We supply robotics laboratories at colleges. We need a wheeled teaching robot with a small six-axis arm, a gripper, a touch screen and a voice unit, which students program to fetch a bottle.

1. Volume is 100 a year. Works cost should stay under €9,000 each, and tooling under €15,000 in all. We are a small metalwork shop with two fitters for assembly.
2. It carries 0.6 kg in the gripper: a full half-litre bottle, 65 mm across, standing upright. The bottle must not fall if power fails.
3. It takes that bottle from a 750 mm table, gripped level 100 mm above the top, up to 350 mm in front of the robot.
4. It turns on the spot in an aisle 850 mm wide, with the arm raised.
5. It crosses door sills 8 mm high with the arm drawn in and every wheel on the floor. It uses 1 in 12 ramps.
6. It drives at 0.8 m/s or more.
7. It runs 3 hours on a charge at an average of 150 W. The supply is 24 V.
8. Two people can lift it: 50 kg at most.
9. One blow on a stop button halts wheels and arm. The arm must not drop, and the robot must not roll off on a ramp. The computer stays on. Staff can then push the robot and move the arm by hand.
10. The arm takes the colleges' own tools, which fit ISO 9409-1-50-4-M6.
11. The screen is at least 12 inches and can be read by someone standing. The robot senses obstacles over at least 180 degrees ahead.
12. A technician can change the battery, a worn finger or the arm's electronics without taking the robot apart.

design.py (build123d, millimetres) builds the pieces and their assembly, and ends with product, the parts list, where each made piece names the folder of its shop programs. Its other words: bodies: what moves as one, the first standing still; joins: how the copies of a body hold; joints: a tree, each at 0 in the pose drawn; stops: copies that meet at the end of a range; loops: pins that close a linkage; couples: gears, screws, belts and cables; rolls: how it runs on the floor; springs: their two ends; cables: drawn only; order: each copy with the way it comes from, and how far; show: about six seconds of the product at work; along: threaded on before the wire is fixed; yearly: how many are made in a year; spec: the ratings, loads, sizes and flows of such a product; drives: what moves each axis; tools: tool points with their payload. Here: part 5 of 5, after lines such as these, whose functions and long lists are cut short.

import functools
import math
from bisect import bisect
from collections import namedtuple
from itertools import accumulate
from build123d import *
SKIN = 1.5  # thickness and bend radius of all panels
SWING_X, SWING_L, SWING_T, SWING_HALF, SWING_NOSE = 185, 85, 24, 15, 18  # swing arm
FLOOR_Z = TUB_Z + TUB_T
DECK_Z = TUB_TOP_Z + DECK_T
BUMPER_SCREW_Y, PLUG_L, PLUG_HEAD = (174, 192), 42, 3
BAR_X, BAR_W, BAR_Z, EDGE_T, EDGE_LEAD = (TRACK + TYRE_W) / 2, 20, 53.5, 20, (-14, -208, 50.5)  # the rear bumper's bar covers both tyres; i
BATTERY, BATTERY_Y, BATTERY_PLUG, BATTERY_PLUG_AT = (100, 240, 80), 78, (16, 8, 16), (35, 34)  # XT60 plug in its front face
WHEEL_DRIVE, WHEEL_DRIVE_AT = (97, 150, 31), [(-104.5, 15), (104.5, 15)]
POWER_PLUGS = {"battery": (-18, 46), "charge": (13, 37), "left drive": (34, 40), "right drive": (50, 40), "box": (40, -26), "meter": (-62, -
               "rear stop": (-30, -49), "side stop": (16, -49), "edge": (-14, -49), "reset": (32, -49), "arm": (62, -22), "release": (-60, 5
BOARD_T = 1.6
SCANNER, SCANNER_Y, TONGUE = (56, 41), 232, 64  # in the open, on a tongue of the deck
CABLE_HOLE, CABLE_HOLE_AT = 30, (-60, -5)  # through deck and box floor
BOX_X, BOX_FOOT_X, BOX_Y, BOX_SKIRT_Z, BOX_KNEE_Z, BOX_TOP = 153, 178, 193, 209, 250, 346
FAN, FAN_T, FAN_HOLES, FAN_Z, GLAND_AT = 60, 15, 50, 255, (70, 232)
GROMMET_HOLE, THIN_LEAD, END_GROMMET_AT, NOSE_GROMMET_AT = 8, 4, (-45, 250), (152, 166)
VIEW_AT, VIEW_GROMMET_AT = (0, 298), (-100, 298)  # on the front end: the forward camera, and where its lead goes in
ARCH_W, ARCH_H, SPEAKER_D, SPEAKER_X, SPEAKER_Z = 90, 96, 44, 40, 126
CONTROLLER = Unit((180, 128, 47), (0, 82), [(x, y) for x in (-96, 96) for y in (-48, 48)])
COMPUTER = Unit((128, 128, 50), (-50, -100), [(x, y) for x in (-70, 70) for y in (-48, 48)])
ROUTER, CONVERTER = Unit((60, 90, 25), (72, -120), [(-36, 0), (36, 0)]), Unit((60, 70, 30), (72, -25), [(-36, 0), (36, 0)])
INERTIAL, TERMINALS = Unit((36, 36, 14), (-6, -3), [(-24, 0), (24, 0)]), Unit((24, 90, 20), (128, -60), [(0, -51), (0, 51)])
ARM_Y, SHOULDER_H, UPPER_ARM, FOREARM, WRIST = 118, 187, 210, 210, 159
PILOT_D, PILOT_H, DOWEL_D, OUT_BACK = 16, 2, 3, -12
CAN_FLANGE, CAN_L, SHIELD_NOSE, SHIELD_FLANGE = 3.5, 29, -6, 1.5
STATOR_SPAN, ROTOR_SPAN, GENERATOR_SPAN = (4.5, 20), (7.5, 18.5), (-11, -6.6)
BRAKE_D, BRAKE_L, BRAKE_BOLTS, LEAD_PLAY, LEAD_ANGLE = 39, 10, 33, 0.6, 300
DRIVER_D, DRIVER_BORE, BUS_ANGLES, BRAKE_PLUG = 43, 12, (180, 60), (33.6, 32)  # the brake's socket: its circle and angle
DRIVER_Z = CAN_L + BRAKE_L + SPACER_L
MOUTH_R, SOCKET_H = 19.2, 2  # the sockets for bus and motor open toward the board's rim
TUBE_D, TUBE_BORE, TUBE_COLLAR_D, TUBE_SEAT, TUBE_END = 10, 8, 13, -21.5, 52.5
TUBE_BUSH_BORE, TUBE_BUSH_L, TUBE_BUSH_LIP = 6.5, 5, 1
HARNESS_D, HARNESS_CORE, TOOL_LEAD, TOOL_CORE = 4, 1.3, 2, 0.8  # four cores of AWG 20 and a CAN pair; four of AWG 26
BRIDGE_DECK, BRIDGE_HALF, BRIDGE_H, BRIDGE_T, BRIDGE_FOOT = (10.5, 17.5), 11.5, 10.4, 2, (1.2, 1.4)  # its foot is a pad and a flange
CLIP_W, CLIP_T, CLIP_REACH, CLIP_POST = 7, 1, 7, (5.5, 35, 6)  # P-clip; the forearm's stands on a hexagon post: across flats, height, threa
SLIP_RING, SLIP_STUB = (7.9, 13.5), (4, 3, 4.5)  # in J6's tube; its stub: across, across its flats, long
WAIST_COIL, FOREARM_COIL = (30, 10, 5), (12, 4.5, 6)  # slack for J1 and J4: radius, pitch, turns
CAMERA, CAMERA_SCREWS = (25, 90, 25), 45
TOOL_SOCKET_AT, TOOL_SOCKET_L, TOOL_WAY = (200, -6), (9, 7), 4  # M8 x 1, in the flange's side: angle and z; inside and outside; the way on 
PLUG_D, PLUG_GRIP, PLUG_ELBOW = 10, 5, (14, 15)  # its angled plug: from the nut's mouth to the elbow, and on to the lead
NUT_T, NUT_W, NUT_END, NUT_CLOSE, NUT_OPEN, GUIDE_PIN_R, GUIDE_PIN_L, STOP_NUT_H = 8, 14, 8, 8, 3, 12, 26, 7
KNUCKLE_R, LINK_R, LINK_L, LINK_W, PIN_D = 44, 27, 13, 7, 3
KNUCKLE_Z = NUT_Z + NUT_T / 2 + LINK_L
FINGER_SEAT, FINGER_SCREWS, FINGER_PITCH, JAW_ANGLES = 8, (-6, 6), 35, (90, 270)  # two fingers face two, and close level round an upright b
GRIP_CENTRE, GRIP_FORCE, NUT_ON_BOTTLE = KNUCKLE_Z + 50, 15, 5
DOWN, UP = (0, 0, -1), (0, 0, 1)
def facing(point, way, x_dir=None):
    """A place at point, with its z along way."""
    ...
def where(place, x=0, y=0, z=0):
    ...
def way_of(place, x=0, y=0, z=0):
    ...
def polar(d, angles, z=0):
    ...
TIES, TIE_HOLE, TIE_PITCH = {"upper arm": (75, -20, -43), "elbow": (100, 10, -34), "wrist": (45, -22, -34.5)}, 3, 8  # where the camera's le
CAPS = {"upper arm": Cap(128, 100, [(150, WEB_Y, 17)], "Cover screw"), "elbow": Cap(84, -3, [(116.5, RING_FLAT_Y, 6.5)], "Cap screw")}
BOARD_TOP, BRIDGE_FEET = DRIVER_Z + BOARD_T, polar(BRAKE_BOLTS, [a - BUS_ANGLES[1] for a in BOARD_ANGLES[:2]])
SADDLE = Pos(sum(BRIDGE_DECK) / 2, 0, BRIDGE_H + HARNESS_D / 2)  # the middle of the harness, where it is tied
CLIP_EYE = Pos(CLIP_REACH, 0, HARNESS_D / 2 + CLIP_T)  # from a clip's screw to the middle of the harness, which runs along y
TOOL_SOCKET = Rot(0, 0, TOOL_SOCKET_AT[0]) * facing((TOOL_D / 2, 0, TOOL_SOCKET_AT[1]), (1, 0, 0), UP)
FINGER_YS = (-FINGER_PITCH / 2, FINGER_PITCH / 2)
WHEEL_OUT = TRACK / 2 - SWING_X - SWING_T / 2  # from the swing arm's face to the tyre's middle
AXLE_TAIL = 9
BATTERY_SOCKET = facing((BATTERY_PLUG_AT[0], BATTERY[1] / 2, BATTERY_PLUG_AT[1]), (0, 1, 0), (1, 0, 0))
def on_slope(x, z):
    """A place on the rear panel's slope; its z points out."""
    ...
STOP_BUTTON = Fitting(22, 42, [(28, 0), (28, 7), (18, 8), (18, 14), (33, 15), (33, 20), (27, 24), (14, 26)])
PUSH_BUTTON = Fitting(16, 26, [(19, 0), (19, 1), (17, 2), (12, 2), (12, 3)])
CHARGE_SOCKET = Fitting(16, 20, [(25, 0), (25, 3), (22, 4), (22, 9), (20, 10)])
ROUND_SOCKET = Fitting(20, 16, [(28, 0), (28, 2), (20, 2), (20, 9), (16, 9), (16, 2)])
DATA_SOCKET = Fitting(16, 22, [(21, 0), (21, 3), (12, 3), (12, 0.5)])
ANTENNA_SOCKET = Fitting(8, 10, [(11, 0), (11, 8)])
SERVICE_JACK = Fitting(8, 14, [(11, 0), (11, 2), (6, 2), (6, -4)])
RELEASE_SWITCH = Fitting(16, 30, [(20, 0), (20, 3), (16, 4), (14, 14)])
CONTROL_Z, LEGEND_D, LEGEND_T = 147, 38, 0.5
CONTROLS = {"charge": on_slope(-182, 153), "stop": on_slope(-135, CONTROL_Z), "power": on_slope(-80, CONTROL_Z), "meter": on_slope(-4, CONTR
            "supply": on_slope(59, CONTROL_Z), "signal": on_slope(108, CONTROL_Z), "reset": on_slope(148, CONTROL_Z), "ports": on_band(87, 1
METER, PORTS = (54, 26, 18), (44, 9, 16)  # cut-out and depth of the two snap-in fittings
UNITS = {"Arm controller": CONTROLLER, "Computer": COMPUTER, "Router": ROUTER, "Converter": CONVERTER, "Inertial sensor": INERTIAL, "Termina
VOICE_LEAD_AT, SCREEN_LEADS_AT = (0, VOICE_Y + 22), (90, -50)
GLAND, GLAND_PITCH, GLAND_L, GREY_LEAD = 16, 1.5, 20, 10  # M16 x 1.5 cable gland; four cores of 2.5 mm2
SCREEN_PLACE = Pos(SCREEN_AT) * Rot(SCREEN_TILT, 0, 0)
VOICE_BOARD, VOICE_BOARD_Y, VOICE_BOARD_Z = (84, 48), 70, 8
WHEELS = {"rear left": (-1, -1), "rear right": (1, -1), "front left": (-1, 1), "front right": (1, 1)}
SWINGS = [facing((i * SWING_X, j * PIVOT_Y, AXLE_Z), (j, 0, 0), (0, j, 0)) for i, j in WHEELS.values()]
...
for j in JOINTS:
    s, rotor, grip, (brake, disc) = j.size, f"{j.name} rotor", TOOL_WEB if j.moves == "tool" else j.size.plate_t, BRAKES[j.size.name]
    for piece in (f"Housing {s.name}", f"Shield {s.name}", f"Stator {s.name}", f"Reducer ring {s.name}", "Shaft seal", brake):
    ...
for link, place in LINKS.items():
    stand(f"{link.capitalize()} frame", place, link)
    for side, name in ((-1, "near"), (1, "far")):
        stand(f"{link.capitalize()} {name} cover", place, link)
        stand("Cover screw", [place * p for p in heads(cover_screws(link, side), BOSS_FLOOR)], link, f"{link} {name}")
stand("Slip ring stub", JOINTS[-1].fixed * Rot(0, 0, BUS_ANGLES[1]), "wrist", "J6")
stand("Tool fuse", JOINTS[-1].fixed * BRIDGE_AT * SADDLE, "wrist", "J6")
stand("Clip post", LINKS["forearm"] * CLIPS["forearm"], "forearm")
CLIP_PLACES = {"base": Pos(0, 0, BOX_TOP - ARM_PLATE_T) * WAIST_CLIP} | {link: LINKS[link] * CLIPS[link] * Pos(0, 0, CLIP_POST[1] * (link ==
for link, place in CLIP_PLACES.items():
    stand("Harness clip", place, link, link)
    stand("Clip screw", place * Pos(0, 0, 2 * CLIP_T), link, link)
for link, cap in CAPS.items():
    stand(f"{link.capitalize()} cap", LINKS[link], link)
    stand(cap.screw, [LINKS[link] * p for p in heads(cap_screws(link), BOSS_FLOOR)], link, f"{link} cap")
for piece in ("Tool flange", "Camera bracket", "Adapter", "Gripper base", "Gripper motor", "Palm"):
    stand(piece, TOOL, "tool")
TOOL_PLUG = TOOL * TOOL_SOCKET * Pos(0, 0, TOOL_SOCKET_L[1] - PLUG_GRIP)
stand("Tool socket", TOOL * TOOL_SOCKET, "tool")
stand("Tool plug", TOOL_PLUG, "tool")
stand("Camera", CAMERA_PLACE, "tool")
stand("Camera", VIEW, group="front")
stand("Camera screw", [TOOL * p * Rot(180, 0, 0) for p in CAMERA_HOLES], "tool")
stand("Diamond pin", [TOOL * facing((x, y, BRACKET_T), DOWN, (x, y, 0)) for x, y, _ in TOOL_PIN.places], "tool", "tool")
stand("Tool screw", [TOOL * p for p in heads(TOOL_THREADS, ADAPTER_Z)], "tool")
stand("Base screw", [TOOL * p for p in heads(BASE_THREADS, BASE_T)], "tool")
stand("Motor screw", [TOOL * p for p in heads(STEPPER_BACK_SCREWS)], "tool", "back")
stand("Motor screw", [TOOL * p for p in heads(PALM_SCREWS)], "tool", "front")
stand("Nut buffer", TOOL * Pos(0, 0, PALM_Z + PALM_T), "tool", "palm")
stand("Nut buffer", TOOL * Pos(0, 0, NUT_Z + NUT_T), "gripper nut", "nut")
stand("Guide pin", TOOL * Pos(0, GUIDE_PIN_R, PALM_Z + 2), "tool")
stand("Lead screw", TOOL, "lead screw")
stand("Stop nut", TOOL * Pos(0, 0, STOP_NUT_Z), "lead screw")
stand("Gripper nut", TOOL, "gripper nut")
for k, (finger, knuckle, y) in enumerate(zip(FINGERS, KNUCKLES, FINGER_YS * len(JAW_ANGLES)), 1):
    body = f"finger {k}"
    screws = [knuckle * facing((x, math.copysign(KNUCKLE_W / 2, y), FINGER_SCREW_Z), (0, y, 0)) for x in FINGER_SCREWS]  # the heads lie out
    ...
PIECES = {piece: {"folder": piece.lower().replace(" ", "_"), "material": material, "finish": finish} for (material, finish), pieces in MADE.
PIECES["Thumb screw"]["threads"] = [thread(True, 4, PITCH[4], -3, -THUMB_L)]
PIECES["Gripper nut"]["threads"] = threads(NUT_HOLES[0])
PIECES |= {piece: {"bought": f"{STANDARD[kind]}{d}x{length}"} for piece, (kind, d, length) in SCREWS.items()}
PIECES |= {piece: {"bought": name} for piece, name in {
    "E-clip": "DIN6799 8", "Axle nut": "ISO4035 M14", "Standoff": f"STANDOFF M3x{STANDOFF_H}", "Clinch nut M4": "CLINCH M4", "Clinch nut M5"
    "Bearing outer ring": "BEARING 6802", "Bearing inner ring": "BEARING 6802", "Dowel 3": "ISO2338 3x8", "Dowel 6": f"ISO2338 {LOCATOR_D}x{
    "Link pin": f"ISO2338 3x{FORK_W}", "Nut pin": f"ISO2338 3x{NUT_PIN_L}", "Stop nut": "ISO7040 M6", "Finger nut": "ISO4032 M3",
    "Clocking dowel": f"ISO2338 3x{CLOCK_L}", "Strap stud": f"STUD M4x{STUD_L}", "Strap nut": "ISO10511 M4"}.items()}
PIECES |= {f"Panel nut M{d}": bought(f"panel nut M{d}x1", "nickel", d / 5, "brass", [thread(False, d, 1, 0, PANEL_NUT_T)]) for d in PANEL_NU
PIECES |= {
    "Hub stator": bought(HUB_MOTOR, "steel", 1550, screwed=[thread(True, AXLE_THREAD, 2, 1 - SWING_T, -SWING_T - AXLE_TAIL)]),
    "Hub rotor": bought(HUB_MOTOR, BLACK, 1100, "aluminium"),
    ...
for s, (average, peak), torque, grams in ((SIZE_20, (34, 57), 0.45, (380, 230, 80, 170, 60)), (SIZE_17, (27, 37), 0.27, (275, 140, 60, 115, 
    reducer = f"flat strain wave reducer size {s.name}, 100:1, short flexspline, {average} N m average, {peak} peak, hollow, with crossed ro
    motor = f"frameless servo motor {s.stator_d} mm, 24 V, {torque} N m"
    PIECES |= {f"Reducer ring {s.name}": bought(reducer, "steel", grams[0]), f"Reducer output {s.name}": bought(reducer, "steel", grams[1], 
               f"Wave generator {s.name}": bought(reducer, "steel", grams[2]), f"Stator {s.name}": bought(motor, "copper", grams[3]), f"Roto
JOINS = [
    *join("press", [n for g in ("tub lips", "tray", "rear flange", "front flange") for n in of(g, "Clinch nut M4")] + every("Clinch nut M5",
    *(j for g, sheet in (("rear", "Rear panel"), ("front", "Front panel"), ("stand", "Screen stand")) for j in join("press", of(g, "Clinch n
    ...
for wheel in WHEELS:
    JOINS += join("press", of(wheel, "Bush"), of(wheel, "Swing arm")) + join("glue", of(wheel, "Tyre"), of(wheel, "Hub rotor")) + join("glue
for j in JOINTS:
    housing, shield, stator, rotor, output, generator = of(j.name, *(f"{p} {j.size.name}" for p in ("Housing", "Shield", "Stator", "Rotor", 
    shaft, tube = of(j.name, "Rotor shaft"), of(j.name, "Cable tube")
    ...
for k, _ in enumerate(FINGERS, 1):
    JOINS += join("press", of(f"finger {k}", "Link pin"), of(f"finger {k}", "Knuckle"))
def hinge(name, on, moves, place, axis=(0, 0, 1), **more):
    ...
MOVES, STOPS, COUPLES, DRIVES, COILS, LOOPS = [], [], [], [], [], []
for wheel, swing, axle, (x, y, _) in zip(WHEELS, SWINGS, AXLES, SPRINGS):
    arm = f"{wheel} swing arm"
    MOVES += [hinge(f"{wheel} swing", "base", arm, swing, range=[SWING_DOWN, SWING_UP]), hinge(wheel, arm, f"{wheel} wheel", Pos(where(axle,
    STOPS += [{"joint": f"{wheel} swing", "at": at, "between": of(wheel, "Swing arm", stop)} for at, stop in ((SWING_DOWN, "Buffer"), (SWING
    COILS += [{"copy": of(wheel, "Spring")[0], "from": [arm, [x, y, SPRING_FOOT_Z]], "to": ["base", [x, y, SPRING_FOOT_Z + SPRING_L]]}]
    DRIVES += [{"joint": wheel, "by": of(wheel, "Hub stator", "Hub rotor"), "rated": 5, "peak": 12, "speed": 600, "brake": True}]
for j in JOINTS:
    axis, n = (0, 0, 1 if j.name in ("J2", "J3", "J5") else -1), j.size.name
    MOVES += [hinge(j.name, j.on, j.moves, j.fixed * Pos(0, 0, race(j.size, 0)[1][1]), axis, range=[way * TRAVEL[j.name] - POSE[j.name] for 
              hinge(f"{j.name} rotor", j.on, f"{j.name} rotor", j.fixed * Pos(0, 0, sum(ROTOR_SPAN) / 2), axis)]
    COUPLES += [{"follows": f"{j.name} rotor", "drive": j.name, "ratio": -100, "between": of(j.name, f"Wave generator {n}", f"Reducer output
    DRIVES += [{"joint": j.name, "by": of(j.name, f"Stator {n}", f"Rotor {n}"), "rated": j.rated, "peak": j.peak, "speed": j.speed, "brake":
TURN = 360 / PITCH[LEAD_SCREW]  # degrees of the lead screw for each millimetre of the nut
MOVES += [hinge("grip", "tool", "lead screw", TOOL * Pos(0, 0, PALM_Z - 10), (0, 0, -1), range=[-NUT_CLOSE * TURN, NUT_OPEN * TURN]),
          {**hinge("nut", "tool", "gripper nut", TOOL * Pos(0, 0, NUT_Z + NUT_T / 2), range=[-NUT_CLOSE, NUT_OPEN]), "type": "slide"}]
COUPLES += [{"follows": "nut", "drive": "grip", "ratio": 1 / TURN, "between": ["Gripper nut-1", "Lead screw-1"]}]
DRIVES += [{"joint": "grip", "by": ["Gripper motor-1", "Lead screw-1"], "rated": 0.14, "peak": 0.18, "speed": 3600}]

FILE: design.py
for k, (finger, knuckle) in enumerate(zip(FINGERS, KNUCKLES), 1):
    MOVES += [hinge(f"finger {k}", "tool", f"finger {k}", knuckle, (0, 1, 0)), hinge(f"link {k}", "gripper nut", f"link {k}", finger * Pos(LINK_R, 0, KNUCKLE_Z - LINK_L), (0, 1, 0))]
    LOOPS += [{"between": [f"link {k}", f"finger {k}"], "at": list(where(finger, LINK_R, 0, KNUCKLE_Z)), "axis": list(way_of(finger, y=1))}]


# ------------------------------------------------------------ order of assembly
def put(names, way=None, travel=60):
    names = [names] if isinstance(names, str) else names
    return {"put": names, **({"from": list(way), "travel": travel} if way else {})}


def group(name, *steps):
    return {"group": name, "steps": list(steps)}


def fittings_into(panel, out):
    mine = [(piece, f"Panel nut M{f.thread}") for piece, f, _, on in FITTINGS if on == panel]
    return [put(of(panel, *sorted({pair[k] for pair in mine})), out * way) for k, way in ((0, 1), (1, -1))]


def clip_steps(link):
    return [put(of(link, piece), way_of(CLIP_PLACES[link], z=1), 10) for piece in ("Harness clip", "Clip screw")]


def chassis_steps():
    steps = [put("Tub-1"), put(every("Clinch nut M5"), UP, 10), put(every("Standoff") + of("tray", "Clinch nut M4"), DOWN, 15), put(of("tub lips", "Clinch nut M4"), DOWN, 10),
             put(of("rear flange", "Clinch nut M4"), (0, 1, 0), 10), put(of("front flange", "Clinch nut M4"), (0, -1, 0), 10), put(every("Buffer", "Tray guide"), UP, 10)]
    for i, side in ((-1, "left"), (1, "right")):
        build = [put(of(side, "Pivot channel"))]
        for wheel, swing in ((w, s) for w, s in zip(WHEELS, SWINGS) if side in w):
            steps += [group(f"{wheel} arm", put(of(wheel, "Swing arm")), *(put(bush, way_of(swing, z=k), 20) for bush, k in zip(of(wheel, "Bush"), (-1, 1))))]
            build += [put(f"@{wheel} arm", UP), put(of(wheel, "Pivot pin"), (-i, 0, 0)), put(of(wheel, "E-clip"), UP, 30)]
        steps += [put(of(side, "Fender"), (i, 0, 0)), put(of(side, "Tapping screw"), (-i, 0, 0), 20), group(f"{side} suspension", *build),
                  {"put": [f"@{side} suspension"], "path": [[0, 0, 20], [-i * 40, 0, 0], [0, 0, 130]]}]
    steps += [put(of("channels", "Frame screw"), DOWN, 20)]
    for wheel, (i, j) in WHEELS.items():
        steps += [group(f"{wheel} wheel", put(of(wheel, "Hub stator", "Hub rotor")), put(of(wheel, "Tyre"), (i, 0, 0))), put(f"@{wheel} wheel", (i, 0, 0), 90),
                  put(of(wheel, "Axle nut"), (-i, 0, 0), 15), put(of(wheel, "Set screw"), (0, j, 0), 20)]
    for end, j in (("rear", -1), ("front", 1)):
        steps += [put(of(end, BUMPERS[end]), DOWN, 20), put(of(end, "Bumper plug"), (0, -j, 0), PLUG_L + 3)]
    return steps + [
        put(every("Bumper screw"), DOWN, 30), put(every("Contact edge"), (0, -1, 0), 20), put(of("bar", "Grommet"), (0, 1, 0), 15), put(of("floor", "Grommet"), DOWN, 10),
        put(every("Spring"), UP, 90), put(every("Pillar"), UP, 120), put(of("pillars", "Frame screw"), DOWN, 20),
        put(every("Wheel drive"), UP, 130), put(of("drives", "Floor screw"), DOWN, 20), put("Power board-1", UP, 130), put(every("Board screw"), UP, 20),
        group("deck", put("Deck-1"), put(every("Spring guide"), DOWN, 20), put(every("Bump stop"), DOWN, 10), put(of("guides", "Frame screw") + of("Deck", "Cable bush"), UP, 20)),
        put("@deck", UP, 90), put(of("tub lips", "Deck screw"), UP, 20), put(every("Rail"), UP, 30),
        group("box floor", put("Box floor-1"), put(every("Post") + of("Box floor", "Cable bush"), UP), put(of("below", "Post screw"), DOWN, 30)),
        put("@box floor", UP), put(every("Rail screw", *UNITS), UP), put(every("Unit screw"), UP, 20),
        group("arm plate", put("Arm plate-1"), *clip_steps("base")), put("@arm plate", UP), put(of("above", "Post screw") + of("Arm plate", "Cable bush") + every("Board bush"), UP, 30)]


def closing_steps():
    """Battery and end panels go in last, and come out first: behind the panels lie fuses, plugs, drives and axle nuts."""
    out = way_of(CONTROLS["stop"], z=1)
    steps = [
        group("strap", put("Battery strap-1"), put(every("Foam pad"), DOWN, 10)),
        group("battery", put("Battery tray-1"), put(every("Strap stud"), DOWN, 15), put("Battery-1", UP, 30), put("@strap", UP, 100), put(every("Strap nut"), UP, 15)),
        put("@battery", (0, 1, 0), 350), put(of("tray", "Floor screw"), UP, 20), put("Battery plug-1", (0, 1, 0), 15), put("Scanner-1", UP, 20), put(every("Scanner screw"), DOWN, 15),
        group("rear panel", put("Rear panel-1"), put(of("rear", "Clinch nut M4"), DOWN, 5), put(every("Stop collar", "Voltmeter") + of("slope", "Grommet"), out), put("Service ports-1", (0, -1, 0)),
              *fittings_into("rear", out), *fittings_into("band", Vector(0, -1, 0))),
        group("front panel", put("Front panel-1"), put(of("front", "Clinch nut M4"), DOWN, 5))]
    for end, j in (("rear", -1), ("front", 1)):
        steps += [put(f"@{end} panel", (0, j, 0), 90), put(of(end, "Band screw"), (0, j, 0), 20), put(of(end, "Deck screw"), UP, 20)]
    return steps + [put(every("Round plug", "Socket cap"), out, 15)]


def joint_steps(j):
    """Builds one joint on the bench, as a module that can be run there. The wave generator is glued on in the open, before the reducer goes over it."""
    front, back, mine = way_of(j.fixed, z=-1), way_of(j.fixed, z=1), functools.partial(of, j.name)
    sized = lambda *pieces: mine(*(f"{piece} {j.size.name}" for piece in pieces))
    first, second = map(list, zip(mine("Bearing inner ring"), mine("Bearing outer ring")))
    mouth = mine("Tube bush") if j.moves in LINKS else mine("Slip ring", "Slip ring stub")
    bridge = [put(mine(BRIDGES[j.name]), back, 20)] if j.name in BRIDGES else []
    return [group(f"{j.name} shaft", put(mine("Rotor shaft")), put(sized("Rotor"), back), put(first, front, 30), put(second, back, 30)),
            group(f"{j.name} shield", put(sized("Shield")), put(mine("Shaft seal"), back, 20)),
            group(f"{j.name} reducer", put(sized("Reducer ring", "Reducer output")), put(mine("Dowel 3"), front, 15), put(mine("Cable tube"), front, 90), put(mine("Felt ring"), back, 70)),
            group(f"{j.name} board", put(mine("Driver board")), put(mine("Spacer"), front, 10)),
            group(j.name, put(sized("Housing")), put(mine("Wave washer", "Clocking dowel"), front), put(sized("Stator"), front), put(f"@{j.name} shaft", front, 70), put(f"@{j.name} shield", front, 30),
                  put(sized("Wave generator"), front, 20), put(f"@{j.name} reducer", front, 90), put(mine(MODULE_SCREW[j.size.name]), front, 20),
                  put(mine(*BRAKES[j.size.name]), back, 30), put(mine("Brake screw"), back, 20), put(mine("Motor encoder ring"), back, 20), put(mine("Ring screw"), way_of(j.fixed, x=1), 5),
                  put(f"@{j.name} board", back, 20), put(mine("Output encoder ring"), back, 15), put(mine("Index screw"), way_of(j.turning, x=1), 5),
                  put(mouth, back, 20), *bridge, put(mine("Driver screw"), back, 30))]


def arm_steps():
    """Each lead is threaded, tied and clipped as its link goes on; a motor's plug lies under its board until the module is through its ring.
    The covers over the boards come last, when all leads are plugged in, and come off again for service."""
    steps = [step for j in JOINTS for step in joint_steps(j)]
    fit = lambda j: [put(f"@{j.name}", way_of(j.fixed, z=-1), 95), put(of(j.name, f"Reducer screw M{j.size.screw}"), way_of(j.fixed, z=-1), 30)]
    tie = lambda j: [put(of("J6", "Tool fuse"), way_of(j.fixed, z=1), 5)] * (j.name == "J6") + [{**put(of(j.name, "Cable tie")), "in_place": "tied"}]
    cover = lambda link, side, y: [put(f"{link.capitalize()} {side} cover-1", (0, y, 0), 80), put(of(f"{link} {side}", "Cover screw"), (0, y, 0))]
    cap = lambda link: [put(f"{link.capitalize()} cap-1", (0, 1, 0), 80), put(of(f"{link} cap", CAPS[link].screw), (0, 1, 0))]
    steps += [put(of("foot", "Dowel 6", "Diamond pin"), UP, 20), put("Arm foot-1", UP, 20), put(every("Foot screw"), UP, 80), *fit(JOINTS[0])]
    for j, beyond in zip(JOINTS, JOINTS[1:]):
        link, out = j.moves, way_of(j.fixed, z=-1)
        frame, bolt = f"@{link} frame", put(of(j.name, OUTPUT_SCREW[j.name]), out, 20)
        post = [put(every("Clip post"), (0, 1, 0), 10)] * (link == "forearm")
        steps += [group(f"{link} frame", put(f"{link.capitalize()} frame-1"), put(of(j.name, "Cable sleeve"), -out, 10))]
        if link in ("shoulder", "forearm"):
            steps += [put(frame, out, 20), bolt, *fit(beyond), *tie(beyond), *post, *clip_steps(link), *cover(link, "near", -1)]
        else:
            steps += [group(link, put(frame), *fit(beyond), *tie(beyond), *clip_steps(link), *cover(link, "far", 1) * (link in CAPS)), put(f"@{link}", out, 120), bolt, *cover(link, "near", -1)]
    return steps + [step for link in LINKS for step in (cap(link) if link in CAPS else cover(link, "far", 1))]


def gripper_steps():
    """The gripper is built and pinned at the bench, screwed on the adapter as one unit, and then plugged in."""
    out, head, beside = way_of(TOOL, z=1), way_of(CAMERA_PLACE, z=1), way_of(TOOL_PLUG, z=1)
    sides = {k: way_of(f, y=y).normalized() for k, (f, y) in enumerate(zip(FINGERS, FINGER_YS * len(JAW_ANGLES)), 1)}
    steps = [put("Tool flange-1", out), put(every("Flange screw"), out, 20), put("Tool socket-1", beside, 15),
             group("camera", put("Camera bracket-1"), put("Camera-1", head, 10), put(every("Camera screw"), -head, 15)), put("@camera", out, 20),
             group("adapter", put("Adapter-1"), put(of("tool", "Diamond pin"), -out, 20)), put("@adapter", out, 20), put(every("Tool screw"), out, 20),
             group("nut", put("Gripper nut-1"), put(of("nut", "Nut buffer"), out, 20),
                   *(put(of(f"finger {k}", piece), way, 15) for piece in ("Nut pin", "Finger link") for k, way in sides.items()))]
    build = [put(["Gripper motor-1", "Lead screw-1"]), put("Gripper base-1", -out, 20), put(of("back", "Motor screw"), -out, 20), put("Palm-1", out),
             put(of("front", "Motor screw") + of("palm", "Nut buffer") + ["Guide pin-1"], out, 40), put("@nut", out, 40), put("Stop nut-1", out, 20)]
    for k, way in sides.items():
        mine = functools.partial(of, f"finger {k}")
        steps += [group(f"finger {k}", put(mine("Knuckle")), put(mine("Finger"), out, 20), put(mine("Finger screw"), way, 40), put(mine("Finger nut"), -way, 15))]
        build += [put(f"@finger {k}", out, 20), put(mine("Link pin"), way, 16)]
    return steps + [group("gripper", *build), put("@gripper", out, 20), put(every("Base screw"), out, 20), put("Tool plug-1", beside, 10)]


def box_steps():
    left, right, up = Vector(-1, 0, 0), Vector(1, 0, 0), way_of(SCREEN_PLACE, z=1)
    steps = [group("left side", put("Left box side-1"), *fittings_into("left", left)), put("@left side", left), put(of("left", "Panel screw"), left, 15),
             put("Right box side-1", right), put(of("right", "Panel screw"), right, 15)]
    for end, out in (("rear", Vector(0, -1, 0)), ("front", Vector(0, 1, 0))):
        steps += [group(f"{end} end", put(of(end, END_PANELS[end])), put(of(end, "Fan"), -out, 20), put(of(end, "Fan screw", "Grommet", END_FITTINGS[end][0]), out, 20),
                        put(of(end, END_FITTINGS[end][1]), -out, 15), *[put("Camera-2", out, 10), put(every("Front camera screw"), -out, 15)] * (end == "front")),
                  put(f"@{end} end", out, 30), put(of(end, "End frame"), out, 20), put(of(end, "Long panel screw"), out, 15)]
    return steps + [
        group("voice unit", put("Voice housing-1"), put(every("Speaker", "Voice board"), (0, -1, 0), 30), put(of("voice board", "Tapping screw"), (0, -1, 0), 20),
              put("Voice back-1", (0, 1, 0), 20), put(of("voice back", "Tapping screw"), (0, 1, 0), 20)),
        put("@voice unit", UP, 20), put(every("Voice screw"), UP, 20),
        group("stand", put("Screen stand-1"), put(of("stand", "Clinch nut M4"), -up, 8), *fittings_into("stand", right)), put("@stand", UP, 30),
        put(of("left", "Long panel screw"), left, 15), put(of("right", "Long panel screw"), right, 15), put("Screen-1", up, 20), put(every("Thumb screw"), up, 30),
        put("Receiver-1", way_of(SCREEN_PLACE, y=1), 15), put("Data plug-1", left, 15)]


# ------------------------------------------------------------ cables
# Rails, all from the battery (24 V, 29.4 when full, 20 Ah) through its plug, a 30 A fuse and the main relay, which the power button closes:
#   steady 24 V, 7.5 A: supply socket, grey lead, terminal strip, then computer, converter and the arm controller's logic; also the voltmeter
#   switched 24 V, behind two stop relays in series; either stop button opens both, and so do the release switch and the rear bumper's contact edge. A fresh press of the reset button
#   closes them again, through a precharge resistor, once both have dropped:
#     15 A to the two wheel drives, each with two hub motors, their encoders and their brakes (one lead through each axle); without power the brakes close
#     20 A by an XT60 plug, two 25 A poles of the supply socket, two 2.5 mm2 cores of the grey lead and the 30 A strip to the arm controller (240 W, 360 for 2 s,
#     which is 17 A on a low pack; the six brakes take 20 W and the gripper 24). Its chopper holds the bus under 32 V, and each of its two outputs is held to 10 A and fused:
#       J1, by its own lead
#       J2 to J6, by the harness from board to board, and from J6's board by a 1.5 A fuse, the slip ring and the tool socket to the gripper motor
#     each driver board feeds its own stator (8 A peak, two contacts a phase) and brake, and reads its code disc and its magnet ring; without power the brakes close
#   12 V, 5 A from the converter: screen, router and fans
#   5 V from the computer's USB: scanner, both cameras, inertial sensor, voice board and service ports
# Release, 3 A, fused straight from battery and charge socket, so it works after a stop, with the robot off, and on the charger with a flat battery:
#   the release switch turned left latches, and feeds only the four wheel brakes through the wheel drives: the robot can be pushed.
#   Held right against its spring, it feeds the arm's bus through the controller's current-limited release input: the boards then open
#   their brakes with the phases shorted, so the arm sinks slowly and can be moved by hand; let go, the brakes close.
# CAN runs from the computer by the thin grey lead to the wheel drives, the signal socket and the service jack.
# The arm controller stays on the steady rail through a stop, and stores the turns of J1, J4 and J6, which the brakes then hold.
# The harness is two high-flex FEP cores of AWG 20 a pole (1 mm2, for its 10 A fuse) and a twisted CAN pair, loose in a braided sleeve, and threaded before
# the contacts go into the plugs. It is drawn as one cable, and by its thickness where the cores lie flat side by side
def cable(d, finish, *stretches):
    """Each stretch is a body, the place that its points are given in, and the points."""
    stops = [(body, where(place, *p)) for body, place, *points in stretches for p in points]
    pulls = [Vector(), *((q - p) / (q - p).length ** 2 for (_, p), (_, q) in zip(stops, stops[1:])), Vector()]
    ways = [(a + b).normalized() for a, b in zip(pulls, pulls[1:])]
    return {"d": d, "finish": f"{finish} rubber", "through": [[body, list(p), list(way)] for (body, p), way in zip(stops, ways)]}


def fixed(*points):
    return "base", Location(), *points


def plug(name):
    """Up from a socket of the power board."""
    x, y = POWER_PLUGS[name]
    return "base", POWER_PLACE, (x, y, BOARD_T), (x, y, 24)


def terminal(place, depth):
    """Into the back of a panel fitting."""
    return "base", place, (0, 0, -depth - 10), (0, 0, -depth)


def socket(unit, x, y, rise=16):
    """Down into the top of a unit in the box."""
    return "base", Pos(*unit.at, UNIT_Z + unit.size[2]), (x, y, rise), (x, y, 0)


def backward(stretch):
    return *stretch[:2], *stretch[:1:-1]


PLUG_Z, SADDLE_Z, BEND = BOARD_TOP + SOCKET_H / 2, BOARD_TOP + SADDLE.position.Z, 3  # no bend is tighter than three diameters


def arc(centre, radius, angles):
    return [(centre[0] + x, centre[1] + y) for x, y, _ in polar(2 * radius, angles)]


def radial(angle, *points):
    """Points (radius, z) in a plane through a joint's axis."""
    return [polar(2 * r, [angle], z)[0] for r, z in points]


def coil(radius, pitch, turns):
    """About z; it begins just past the x axis, and ends on it."""
    return [polar(2 * radius, [a], pitch * a / 360)[0] for a in range(45, 360 * turns + 1, 45)]


def clip(link):
    return link, CLIP_PLACES[link] * CLIP_EYE, *((0, y * CLIP_W / 2, 0) for y in (1, 0, -1))


def into_tube(j):
    """From the bridge into the tube, against the far side of its bush, and on to the tube's other mouth."""
    radius, aside = BEND * HARNESS_D, (TUBE_BUSH_BORE - HARNESS_D - 0.3) / 2
    loop = radial(BUS_ANGLES[1], (BRIDGE_DECK[1], SADDLE_Z), *arc((radius - aside, SADDLE_Z - radius), radius, range(90, 181, 15)), (-aside, CAN_L + BRAKE_L), (0, 0))
    return (j.on, j.fixed, *loop), (j.moves, j.turning, (0, 0, OUT_BACK))


def out_tail(j, d):
    """The cores lie flat, from the outgoing socket up to the bridge."""
    radius = (SADDLE_Z - PLUG_Z) / 2
    turn = arc((MOUTH_R + 1.3, PLUG_Z + radius), radius, range(-90, 91, 30))
    return cable(d, "black", (j.on, j.fixed, *radial(BUS_ANGLES[1], (MOUTH_R, PLUG_Z), *turn, (BRIDGE_DECK[1], SADDLE_Z))))


def motor_lead(j):
    """Six cores, sleeved through the housing's hole; they fan out flat and turn into the socket's mouth."""
    start, (rim, radius), top = j.size.lead_circle / 2, (24, 4), DRIVER_Z - SOCKET_H / 2
    rise = [(start + (rim - start) * (1 - math.cos(k * math.pi / 6)) / 2, CAN_L + (top - radius - CAN_L) * k / 6) for k in range(6)]
    points = radial(LEAD_ANGLE, (start, STATOR_SPAN[1]), (start, CAN_L - 2), *rise, *arc((rim - radius, top - radius), radius, range(0, 91, 30)), (MOUTH_R, top))
    return cable(j.size.core_d, "red", (j.on, j.fixed, *points))


def way(link, *points):
    return link, LINKS[link], *points


def bus_in(j):
    """Straight into the incoming socket of a pitch joint."""
    return j.on, j.fixed, *radial(BUS_ANGLES[0], *((r, BOARD_TOP + HARNESS_D / 2) for r in (MOUTH_R + 2, MOUTH_R)))


def sleeve_end(j, *points):
    """In a roll joint the harness's sleeve ends over the board."""
    return j.on, j.fixed * Rot(0, 0, BUS_ANGLES[0]), (11, -13, 54), *points


def in_tail(j):
    """From there the cores go along the board's rim, and turn one by one into the incoming socket."""
    turn = [(r, across, PLUG_Z) for r, across in arc((MOUTH_R + 1, -4), 4, range(0, 91, 30))]
    return cable(HARNESS_CORE, "black", sleeve_end(j, (18, -11, 48.5), (22.5, -8, 47), *turn, (MOUTH_R, 0, PLUG_Z)))


J1, J2, J3, J4, J5, J6 = JOINTS
WAIST_AT = Pos(0, ARM_Y, where(CLIP_PLACES["base"] * CLIP_EYE).Z) * Rot(180, 0, 0)
FOREARM_COIL_AT = LINKS["forearm"] * facing((-37.5, 11.5, -0.7), (0, 1, 0), UP)

# J1 and J4 wind and unwind a coil: they have 1240 and 580 of free length between their two holds. The pitch joints twist theirs along the tube.
HARNESS = [
    [backward(socket(CONTROLLER, 60, 55)), fixed((59, 143, 309), (46, 147, 328), (33, 136, 335)), clip("base"), ("base", WAIST_AT, *coil(*WAIST_COIL)),
     fixed((22, 96, 282), (2, 86, 276), (-15, 103, 266), (-11, 117, 268), (-2, 122, 283)), ("base", FOOT, (0, 0, -40), (0, 0, 0)),
     way("shoulder", (-120, 0, 0), (-100, 0, 0), (-87, 2, 0), (-77, 6.5, 0), (-65.5, 11, 0)), clip("shoulder"), way("shoulder", (-45.5, 14.5, 0), (-39, 25, 0), (-36, 35, 0), (-27.5, 43, 0)), bus_in(J2)],
    [*into_tube(J2), way("upper arm", (-1, -33.5, 0), (4.5, -43.5, 0), (14.5, -48, 0), (50, -45, 0), (85, -45, 0), (99, -39.5, 0), (104.5, -22, 0), (101.5, 6, 0), (109.5, 16.5, 3), (121.5, 19.5, 7)),
     clip("upper arm"), way("upper arm", (153, 22.5, 7), (167.5, 35.5, 2), (180.5, 43, 0)), bus_in(J3)],
    [*into_tube(J3), way("elbow", (-1.5, -25, 0), (2, -37.5, 0), (12.5, -43, 0)), clip("elbow"), way("elbow", (41.5, -39.5, 0), (53, -28.5, 0), (58, -19.5, 2.5), (63.5, -11, 8.5)), sleeve_end(J4)],
    [*into_tube(J4), way("forearm", (-63.5, -0.5, -1), (-51.5, 3, 4.5), (-46, 6.5, 9.5), (-35.5, 10.5, 11.5)), ("forearm", FOREARM_COIL_AT, *coil(*FOREARM_COIL)[:-1]), way("forearm", (-40, 38.5, 11)), clip("forearm"),
     ("forearm", J5.fixed, (-MOUTH_R, -1.5, PLUG_Z + 1))],
    [*into_tube(J5), way("wrist", (-1.5, -27, 0), (3.5, -41, 0), (14, -44.5, 0)), clip("wrist"), way("wrist", (41.5, -40, 0), (51.5, -30, 0), (57, -20, 2.5), (64, -10, 10.5)), sleeve_end(J6)],
]
CABLES = [cable(HARNESS_D, "black", *stretches) for stretches in HARNESS] + [out_tail(j, HARNESS_CORE) for j in (J2, J3, J4, J5)] + [in_tail(j) for j in (J4, J6)]
STUB_END, TOOL_BEND, PIGTAIL = TUBE_END + SLIP_STUB[2], BEND * TOOL_LEAD, 3
CABLES += [
    # J1's board has a flat lead of its own, beside the harness and over its coil.
    cable(HARNESS_CORE, "black", backward(socket(CONTROLLER, -55, ARM_Y - CONTROLLER.at[1], 60)),
          ("base", J1.fixed, *radial(BUS_ANGLES[0], (51, 80), (42, 76.7), *arc((14, 72), 4.5, range(90, 181, 30)), *arc((14.5, 62), 5, range(180, 271, 30)), *arc((20, PLUG_Z + 5), 5, range(90, -91, -30)), (MOUTH_R, PLUG_Z)))),
    # Through J6 nothing twists: the tool's cores go by the fuse to the slip ring's stub, and from its case to the tool socket.
    out_tail(J6, TOOL_CORE), cable(TOOL_CORE, "black", ("wrist", J6.fixed, *radial(BUS_ANGLES[1], (BRIDGE_DECK[0], SADDLE_Z), (8, SADDLE_Z + 0.3), *arc((3, STUB_END + 0.5), 3, range(90, 181, 30)), (0, STUB_END)))),
    cable(TOOL_LEAD, "black", ("tool", J6.turning, (0, 0, TUBE_END - SLIP_RING[1]), (0, 0, OUT_BACK)),
          ("tool", TOOL, *radial(TOOL_SOCKET_AT[0], *arc((TOOL_BEND, -7 - TOOL_BEND), TOOL_BEND, range(180, 89, -15)), (14, -7))), ("tool", TOOL * TOOL_SOCKET, (0, 0, -TOOL_SOCKET_L[0]))),
    cable(PIGTAIL, "black", ("tool", TOOL_PLUG, *((x, 0, z) for x, z in arc((PLUG_ELBOW[1], PLUG_ELBOW[0] - BEND * PIGTAIL), BEND * PIGTAIL, range(90, -1, -15))), (PLUG_ELBOW[1] + BEND * PIGTAIL, 0, -15.5))),
]
for j in JOINTS:
    CABLES += [motor_lead(j), cable(1.6, "blue", (j.on, j.fixed, *radial(BRAKE_PLUG[1], *((BRAKE_PLUG[0] / 2, z) for z in (CAN_L + BRAKE_L, DRIVER_Z)))))]
DRIVE_TOP = FLOOR_Z + WHEEL_DRIVE[2]


def drive(i, x, y):
    """Down into the top of the left (-1) or right wheel drive; x counts outward."""
    return "base", Pos(*WHEEL_DRIVE_AT[i > 0], DRIVE_TOP), (i * x, y, 12), (i * x, y, 0)


for (wheel, (i, j)), axle in zip(WHEELS.items(), AXLES):
    CABLES += [cable(5, "black", (f"{wheel} swing arm", axle, (0, 0, WHEEL_OUT), (0, 0, 2 - SWING_T - AXLE_TAIL), (0, 0, -SWING_T - AXLE_TAIL)),
                     fixed((i * 148, j * 155, 93), (i * 136, j * 148, 108), (i * 132, j * 115, 126), (i * 131, WHEEL_DRIVE_AT[0][1] + j * 68, 124)), drive(i, 26, j * 55))]
riser_way = lambda dx, dy: [(CABLE_HOLE_AT[0] + dx, CABLE_HOLE_AT[1] + dy, z) for z in (DECK_Z - 10, DECK_Z + 4, UNIT_Z + 4, UNIT_Z + 20)]
RELEASE_BACK = ENDS[1] * Pos(*GLAND_AT, SKIN - RELEASE_SWITCH.behind)
plate_way = lambda at, dx=0: [(at[0] + dx, at[1], z) for z in (BOX_TOP - 16, BOX_TOP + 8)]
CABLES += [
    # The battery's lead is pulled off before the tray slides out.
    cable(6, "red", plug("battery"), fixed((-11, -87, 113), (3, -82, 126), (43, -62, 131), (69, -20, 129), (71, 90, 114), (71, 190, 102)),
          ("base", BATTERY_PLACE * BATTERY_SOCKET, *((x, 0, z) for x, z in arc((BEND * 6, BATTERY_PLUG[2]), BEND * 6, range(0, 181, 15))))),
    cable(5, "red", plug("left drive"), fixed((28, -94, 118), (6, -90, 134), (-50, -68, 134), (-74, -48, 124)), drive(-1, -24, -55)),
    cable(5, "red", plug("right drive"), fixed((55, -90, 114), (68, -72, 124), (78, -50, 122)), drive(1, -24, -55)),
    cable(3, "green", backward(drive(1, -8, -62)), fixed((84, -58, 128), (50, -56, 140), (-50, -56, 142), (-84, -54, 128)), drive(-1, -8, -62)),
    cable(4, "yellow", plug("side stop"), fixed((12, -173, 126), (-20, -89, 156), (-46, -32, 153), *riser_way(6, -2), (-57, 8, 270), (-75, 104, 307)), terminal(SIDE_STOP, STOP_BUTTON.behind)),
    # The release switch, and the brakes that it opens
    cable(4, "yellow", plug("release"), fixed((-59, -78, 115), (-61, -8, 142), *riser_way(0, 7), (-73, 8, 253), (-104, 45, 264), (-116, 120, 246), (-104, 147, 234)),
          ("base", RELEASE_BACK, *((x, 0, z) for x, z in arc((4 + BEND * 4, 0), BEND * 4, range(270, 179, -15))))),
    cable(3, "yellow", ("base", RELEASE_BACK, *((-4, y, z) for y, z in arc((BEND * 3, 0), BEND * 3, range(180, 271, 15)))), fixed(*((-66, y, z) for y, z in arc((141, 264), 13, range(0, 151, 30)))), socket(CONTROLLER, -66, 46, 12)),
    cable(3, "blue", plug("left brakes"), fixed((-72, -92, 110), (-65, -40, 122)), drive(-1, -36, -40)),
    cable(3, "blue", plug("right brakes"), fixed((-68, -100, 113), (-39, -68, 114), (37, -56, 119), (65, -29, 121)), drive(1, -36, -40)),
    # Each lead to the rear panel lies in a bight, so that the panel comes back 150 while it is plugged in.
    cable(6, "red", plug("arm"), fixed((61, -149, 117), (64, -111, 132), (95, -96, 126), (114, -128, 119), (87, -164, 117), (67, -188, 124)), terminal(CONTROLS["supply"] * Pos(4, 0), ROUND_SOCKET.behind)),
    cable(4, "red", plug("box"), fixed((42, -155, 113), (44, -110, 123), (20, -104, 118), (7, -132, 115), (47, -181, 121)), terminal(CONTROLS["supply"] * Pos(-4, 0), ROUND_SOCKET.behind)),
    cable(4, "yellow", plug("rear stop"), fixed((-32, -177, 114), (-69, -126, 111), (-105, -120, 106), (-133, -165, 109)), terminal(CONTROLS["stop"], STOP_BUTTON.behind - LEGEND_T)),
    cable(3, "black", plug("power"), fixed((-47, -176, 116), (-49, -117, 123), (-68, -115, 120), (-84, -128, 118), (-81, -181, 120)), terminal(CONTROLS["power"], PUSH_BUTTON.behind)),
    cable(3, "black", plug("meter"), fixed((-63, -177, 121), (-53, -133, 133), (-26, -122, 128), (-6, -145, 122), (-4, -187, 124)), terminal(CONTROLS["meter"], METER[2])),
    cable(3, "black", plug("reset"), fixed((39, -180, 111), (77, -154, 110), (101, -112, 106), (121, -121, 107), (130, -162, 113), (146, -185, 121)), terminal(CONTROLS["reset"], PUSH_BUTTON.behind)),
    cable(4, "red", plug("charge"), fixed((6, -100, 123), (-29, -97, 148), (-100, -49, 149), (-134, -62, 148), (-144, -133, 142), (-178, -178, 128)), terminal(CONTROLS["charge"], CHARGE_SOCKET.behind)),
    cable(3, "green", backward(terminal(CONTROLS["signal"], ROUND_SOCKET.behind)), fixed((108, -180, 126), (114, -120, 141), (99, -51, 147), (90, 29, 144), (101, 31, 132), (112, 24, 121), (110, -41, 124)), drive(1, 4, -62)),
    cable(3, "green", backward(terminal(CONTROLS["jack"], SERVICE_JACK.behind)), fixed((44, -197, 111), (0, -169, 136), (-74, -90, 140), (-89, 17, 138), (-100, 17, 131), (-112, 11, 124), (-110, -42, 123)), drive(-1, 4, -62)),
    cable(4, "black", backward(terminal(CONTROLS["ports"], PORTS[2])),
          fixed((87, -185, 128), (77, -123, 159), (48, -104, 162), (25, -119, 162), (14, -165, 162), (-12, -177, 162), (-40, -157, 162), (-56, -68, 158), (-65, -21, 149), *riser_way(-6, -2), (-66, -5, 277), (-66, -30, 293)),
          socket(COMPUTER, -16, 52, 20)),
    # The contact edge's lead goes through the rear bumper's bar and up through the tub's floor.
    cable(THIN_LEAD, "yellow", plug("edge"),
          fixed(*((EDGE_LEAD[0], y, z) for y, z in [*arc((-196, 98), 12, range(30, 181, 30)), (-208, 70), *arc((-220, 62.5), 12, range(0, -91, -30)), (-249, 50.5), (-269, 50.5)]))),
    # The thin grey lead arches from the box to the rear panel's right corner.
    cable(THIN_LEAD, "#9a9d9e", ("base", ENDS[0] * Pos(*END_GROMMET_AT, SKIN), (0, 0, COMPUTER.size[1] / 2 - COMPUTER.at[1] - BOX_Y), (0, 0, -4), (0, 0, 0), (0, 0, 6)),
          fixed((-41, -212, 259), (-28, -217, 278), (0, -218, 290), (48, -222, 286), (112, -228, 249), (144, -228, 204), (151, -224, 181)), ("base", on_slope(*NOSE_GROMMET_AT), (0, 0, 4), (0, 0, 0), (0, 0, -6)),
          fixed((149, -175, 151), (145, -61, 161), (143, 29, 159), (129, 33, 144), (115, 23, 130), (117, -37, 129)), drive(1, 14, -62)),
    # The thick grey lead loops once between the supply socket and the box, within the bumper.
    cable(GREY_LEAD, "#9a9d9e", ("base", CONTROLS["supply"], (0, 0, 31), (0, 0, 33)),
          fixed((59, -259.5, 176.5), (59, -263.5, 192), (58, -263, 226), (45, -255, 270), (0, -240, 298), (-49, -228, 258), (-42, -223, 206), (-2, -234, 189), (36, -254, 207), (62, -241, 226)),
          ("base", ENDS[0] * Pos(*GLAND_AT, SKIN), *((0, 0, z) for z in (GLAND_L + 2, GLAND_L, -9, -11))), fixed((70, -162, 237), (90, -129, 266), (118, -101, 259)), socket(TERMINALS, 0, -32, 8)),
    cable(THIN_LEAD, "black", fixed((SCANNER[0] / 2, 216, 188), (32, 216, 189), (41, 215, 196), (45, 213, 210), (45, 212, 236)), ("base", ENDS[1] * Pos(*END_GROMMET_AT, SKIN), (0, 0, 4), (0, 0, 0), (0, 0, -8)),
          fixed((51, 164, 253), (79, 129, 268), (60, 50, 292), (-39, 10, 296), (-77, -37, 293)), socket(COMPUTER, -32, 52, 20)),
    # The forward camera's lead
    cable(THIN_LEAD, "black", ("base", VIEW, (0, CAMERA[1] / 2, 10), (0, CAMERA[1] / 2 + 12, 11)),
          ("base", ENDS[1] * Pos(0, VIEW_AT[1], 0), *((x, 0, z) for x, z in arc((VIEW_GROMMET_AT[0] + BEND * THIN_LEAD, SKIN + 4), BEND * THIN_LEAD, range(90, 151, 30)))),
          ("base", ENDS[1] * Pos(*VIEW_GROMMET_AT, SKIN), (0, 0, 4), (0, 0, 0), (0, 0, -8)),
          fixed((101, 150, 308), (92, 60, 318), (60, -10, 318), (10, -50, 310)), socket(COMPUTER, 29, 20, 24)),
    cable(6, "red", backward(socket(TERMINALS, 0, 32)), fixed((121, -21, 271), (64, 22, 293)), socket(CONTROLLER, 50, -50)),
    cable(4, "red", backward(socket(TERMINALS, 0, 16)), fixed((114, -39, 266)), socket(CONVERTER, 20, -5)),
    cable(4, "red", backward(socket(TERMINALS, 0, -8, 30)), fixed((70, -66, 280)), socket(COMPUTER, 52, 45)),
    cable(3, "red", backward(socket(CONVERTER, 20, -25)), socket(ROUTER, 20, 35)),
    cable(4, "blue", backward(socket(ROUTER, -20, 20)), fixed((47, -100, 275), (14, -100, 289)), socket(COMPUTER, 52, 0)),
    cable(4, "blue", backward(socket(ROUTER, -10, 35)), fixed((35, -30, 285), (30, 25, 282)), socket(CONTROLLER, 25, -50)),
    cable(3, "black", backward(socket(INERTIAL, 0, 0, 30)), fixed((-5, -25, 274)), socket(COMPUTER, 35, 52)),
    cable(2, "black", ("base", ENDS[0], (FAN / 2, FAN_Z + 15, -8), (FAN / 2 + 15, FAN_Z + 20, -14)), fixed((44, -160, 268), (32, -125, 255), (32, -80, 255), (45, -58, 260)), socket(CONVERTER, -20, -25)),
    cable(2, "black", ("base", ENDS[1], (-FAN / 2, FAN_Z + 15, -8), (-FAN / 2 - 15, FAN_Z + 20, -14)), fixed((80, 165, 280), (102, 120, 272), (100, 40, 262), (80, 8, 260)), socket(CONVERTER, 0, 25)),
    cable(3, "black", backward(socket(CONVERTER, 20, 10)), fixed(*plate_way(SCREEN_LEADS_AT)), ("base", SCREEN_PLACE, (80, 45, -20), (78, 40, 0))),
    cable(4, "black", backward(socket(COMPUTER, 52, 25)), fixed((65, -58, 300), *plate_way(SCREEN_LEADS_AT, -6)), ("base", SCREEN_PLACE, (62, 45, -20), (60, 40, 0))),
    cable(2, "black", backward(socket(ROUTER, 0, 0)), fixed((94, -62, 298), *plate_way(SCREEN_LEADS_AT, 6)), terminal(ANTENNA, ANTENNA_SOCKET.behind)),
    cable(3, "black", backward(socket(COMPUTER, 20, 52, 30)), fixed(*plate_way(VOICE_LEAD_AT), (*VOICE_LEAD_AT, 380)), ("base", VOICE, (0, VOICE_BOARD_Y - 10, VOICE_BOARD_Z + BOARD_T))),
    *(cable(2, "red", ("base", VOICE, (i * 5, VOICE_BOARD_Y + 10, VOICE_BOARD_Z + BOARD_T), (i * 2, ARCH_H - 6, 22), (i * 2, ARCH_H + 8, 22), (i * 25, SPEAKER_Z - 4, 26), (i * SPEAKER_X, SPEAKER_Z, 19)))
      for i in (-1, 1)),
    cable(4, "blue", backward(socket(COMPUTER, -52, 52)), fixed((-100, -39, 289), (-103, 26, 281)), terminal(SIDE_SOCKET, DATA_SOCKET.behind)),
    # The camera's lead runs outside the arm, round the elbow, to the blue plug. Its four free lengths (260, 305, 350 and 590) let J2, J3 and J5
    # run from end to end and J1, J4 and J6 half a turn each way; while it is fitted, the controller holds these three to that.
    # Three cable ties hold it, each through two holes in a cover; the ties are left out
    cable(4, "black", ("tool", CAMERA_PLACE, (0, CAMERA[1] / 2, 10), (0, CAMERA[1] / 2 + 16, 9)),
          ("wrist", LINKS["wrist"], (162, 86, -60), (136, 104, -39), (110, 92, -29), (92, 48, -33), (78, 2, -43), (64, -18, -39), TIES["wrist"], (24, -20, -37), (-8, -8, -38), (-33, 18, -21)),
          ("forearm", LINKS["forearm"], (-12, 50, -38), (-38, 86, -20), (-66, 76, -22), (-78, 34, -35), (-92, 15, -36)), ("elbow", LINKS["elbow"], TIES["elbow"], (60, 0, -46), (10, -15, -54), (-45, -15, -25)),
          ("upper arm", LINKS["upper arm"], (175, -20, -50), (120, -20, -50), (90, -20, -43.5), TIES["upper arm"], (58, -24, -50), (42, -38, -66)),
          fixed((30, 58, 420), (24, 50, 372), (0, 49, 352), (-40, 49, 351), (-72, 64, 351), (-82, 112, 351), (-104, 134, 351), (-126, 112, 351), (-136, 68, 351), (-170, 48, 350), (-220, 40, 332)),
          ("base", SIDE_SOCKET, (0, 26, 86), (0, 3, 67), (0, 0, 48))),
]


product = {
    "name": "Four-wheeled teaching robot with a six-axis arm",
    "yearly": 100,
    "pieces": PIECES,
    "bodies": BODIES,
    "joins": JOINS,
    "joints": MOVES,
    "stops": STOPS,
    "loops": LOOPS,
    "couples": COUPLES,
    "springs": COILS,
    "drives": DRIVES,
    "rolls": {"along": [0, 1, 0], "wheels": [[wheel, *of(wheel, "Tyre")] for wheel in WHEELS]},
    "tools": [{"on": "Palm-1", "at": list(where(TOOL, z=GRIP_CENTRE)), "payload_kg": 0.6}],
    "cables": CABLES,
    "order": chassis_steps() + arm_steps() + gripper_steps() + box_steps() + closing_steps(),
    "show": [  # quickened: the locked driver holds the robot to 0.1 m/s in reverse, and with the arm out
        {"move": {"roll": 250, "J1": -90, "J2": -105, "J3": 38, "J5": 67}, "seconds": 1.6},
        {"move": {"J4": 60, "J5": 37, "J6": -60}, "seconds": 0.7},
        {"move": {"J4": 0, "J5": 67, "J6": 0, "grip": NUT_OPEN * TURN}, "seconds": 0.8},
        {"move": {"J2": -137, "J3": 75, "J5": 62}, "seconds": 0.8},
        {"move": {"grip": -NUT_ON_BOTTLE * TURN}, "seconds": 0.9},
        {"move": {"J2": -135, "J3": 85, "J5": 50}, "seconds": 0.5},
        {"move": {"roll": 0, "J1": -30, "J2": -112, "J3": 62}, "seconds": 1.4},
    ],
    "spec": {"grams": 42000, "volts": 24, "watts": 150, "run_hours": 3, "mates": [["Tool flange-1", "PCD 50"], ["Palm-1", "NEMA 14"]],
             "work": [{"drive": "grip", "by": "motor", "out": "finger 1", "travel": 38, "newtons": len(FINGERS) * GRIP_FORCE * (GRIP_CENTRE - KNUCKLE_Z), "rated": 140}]},
}
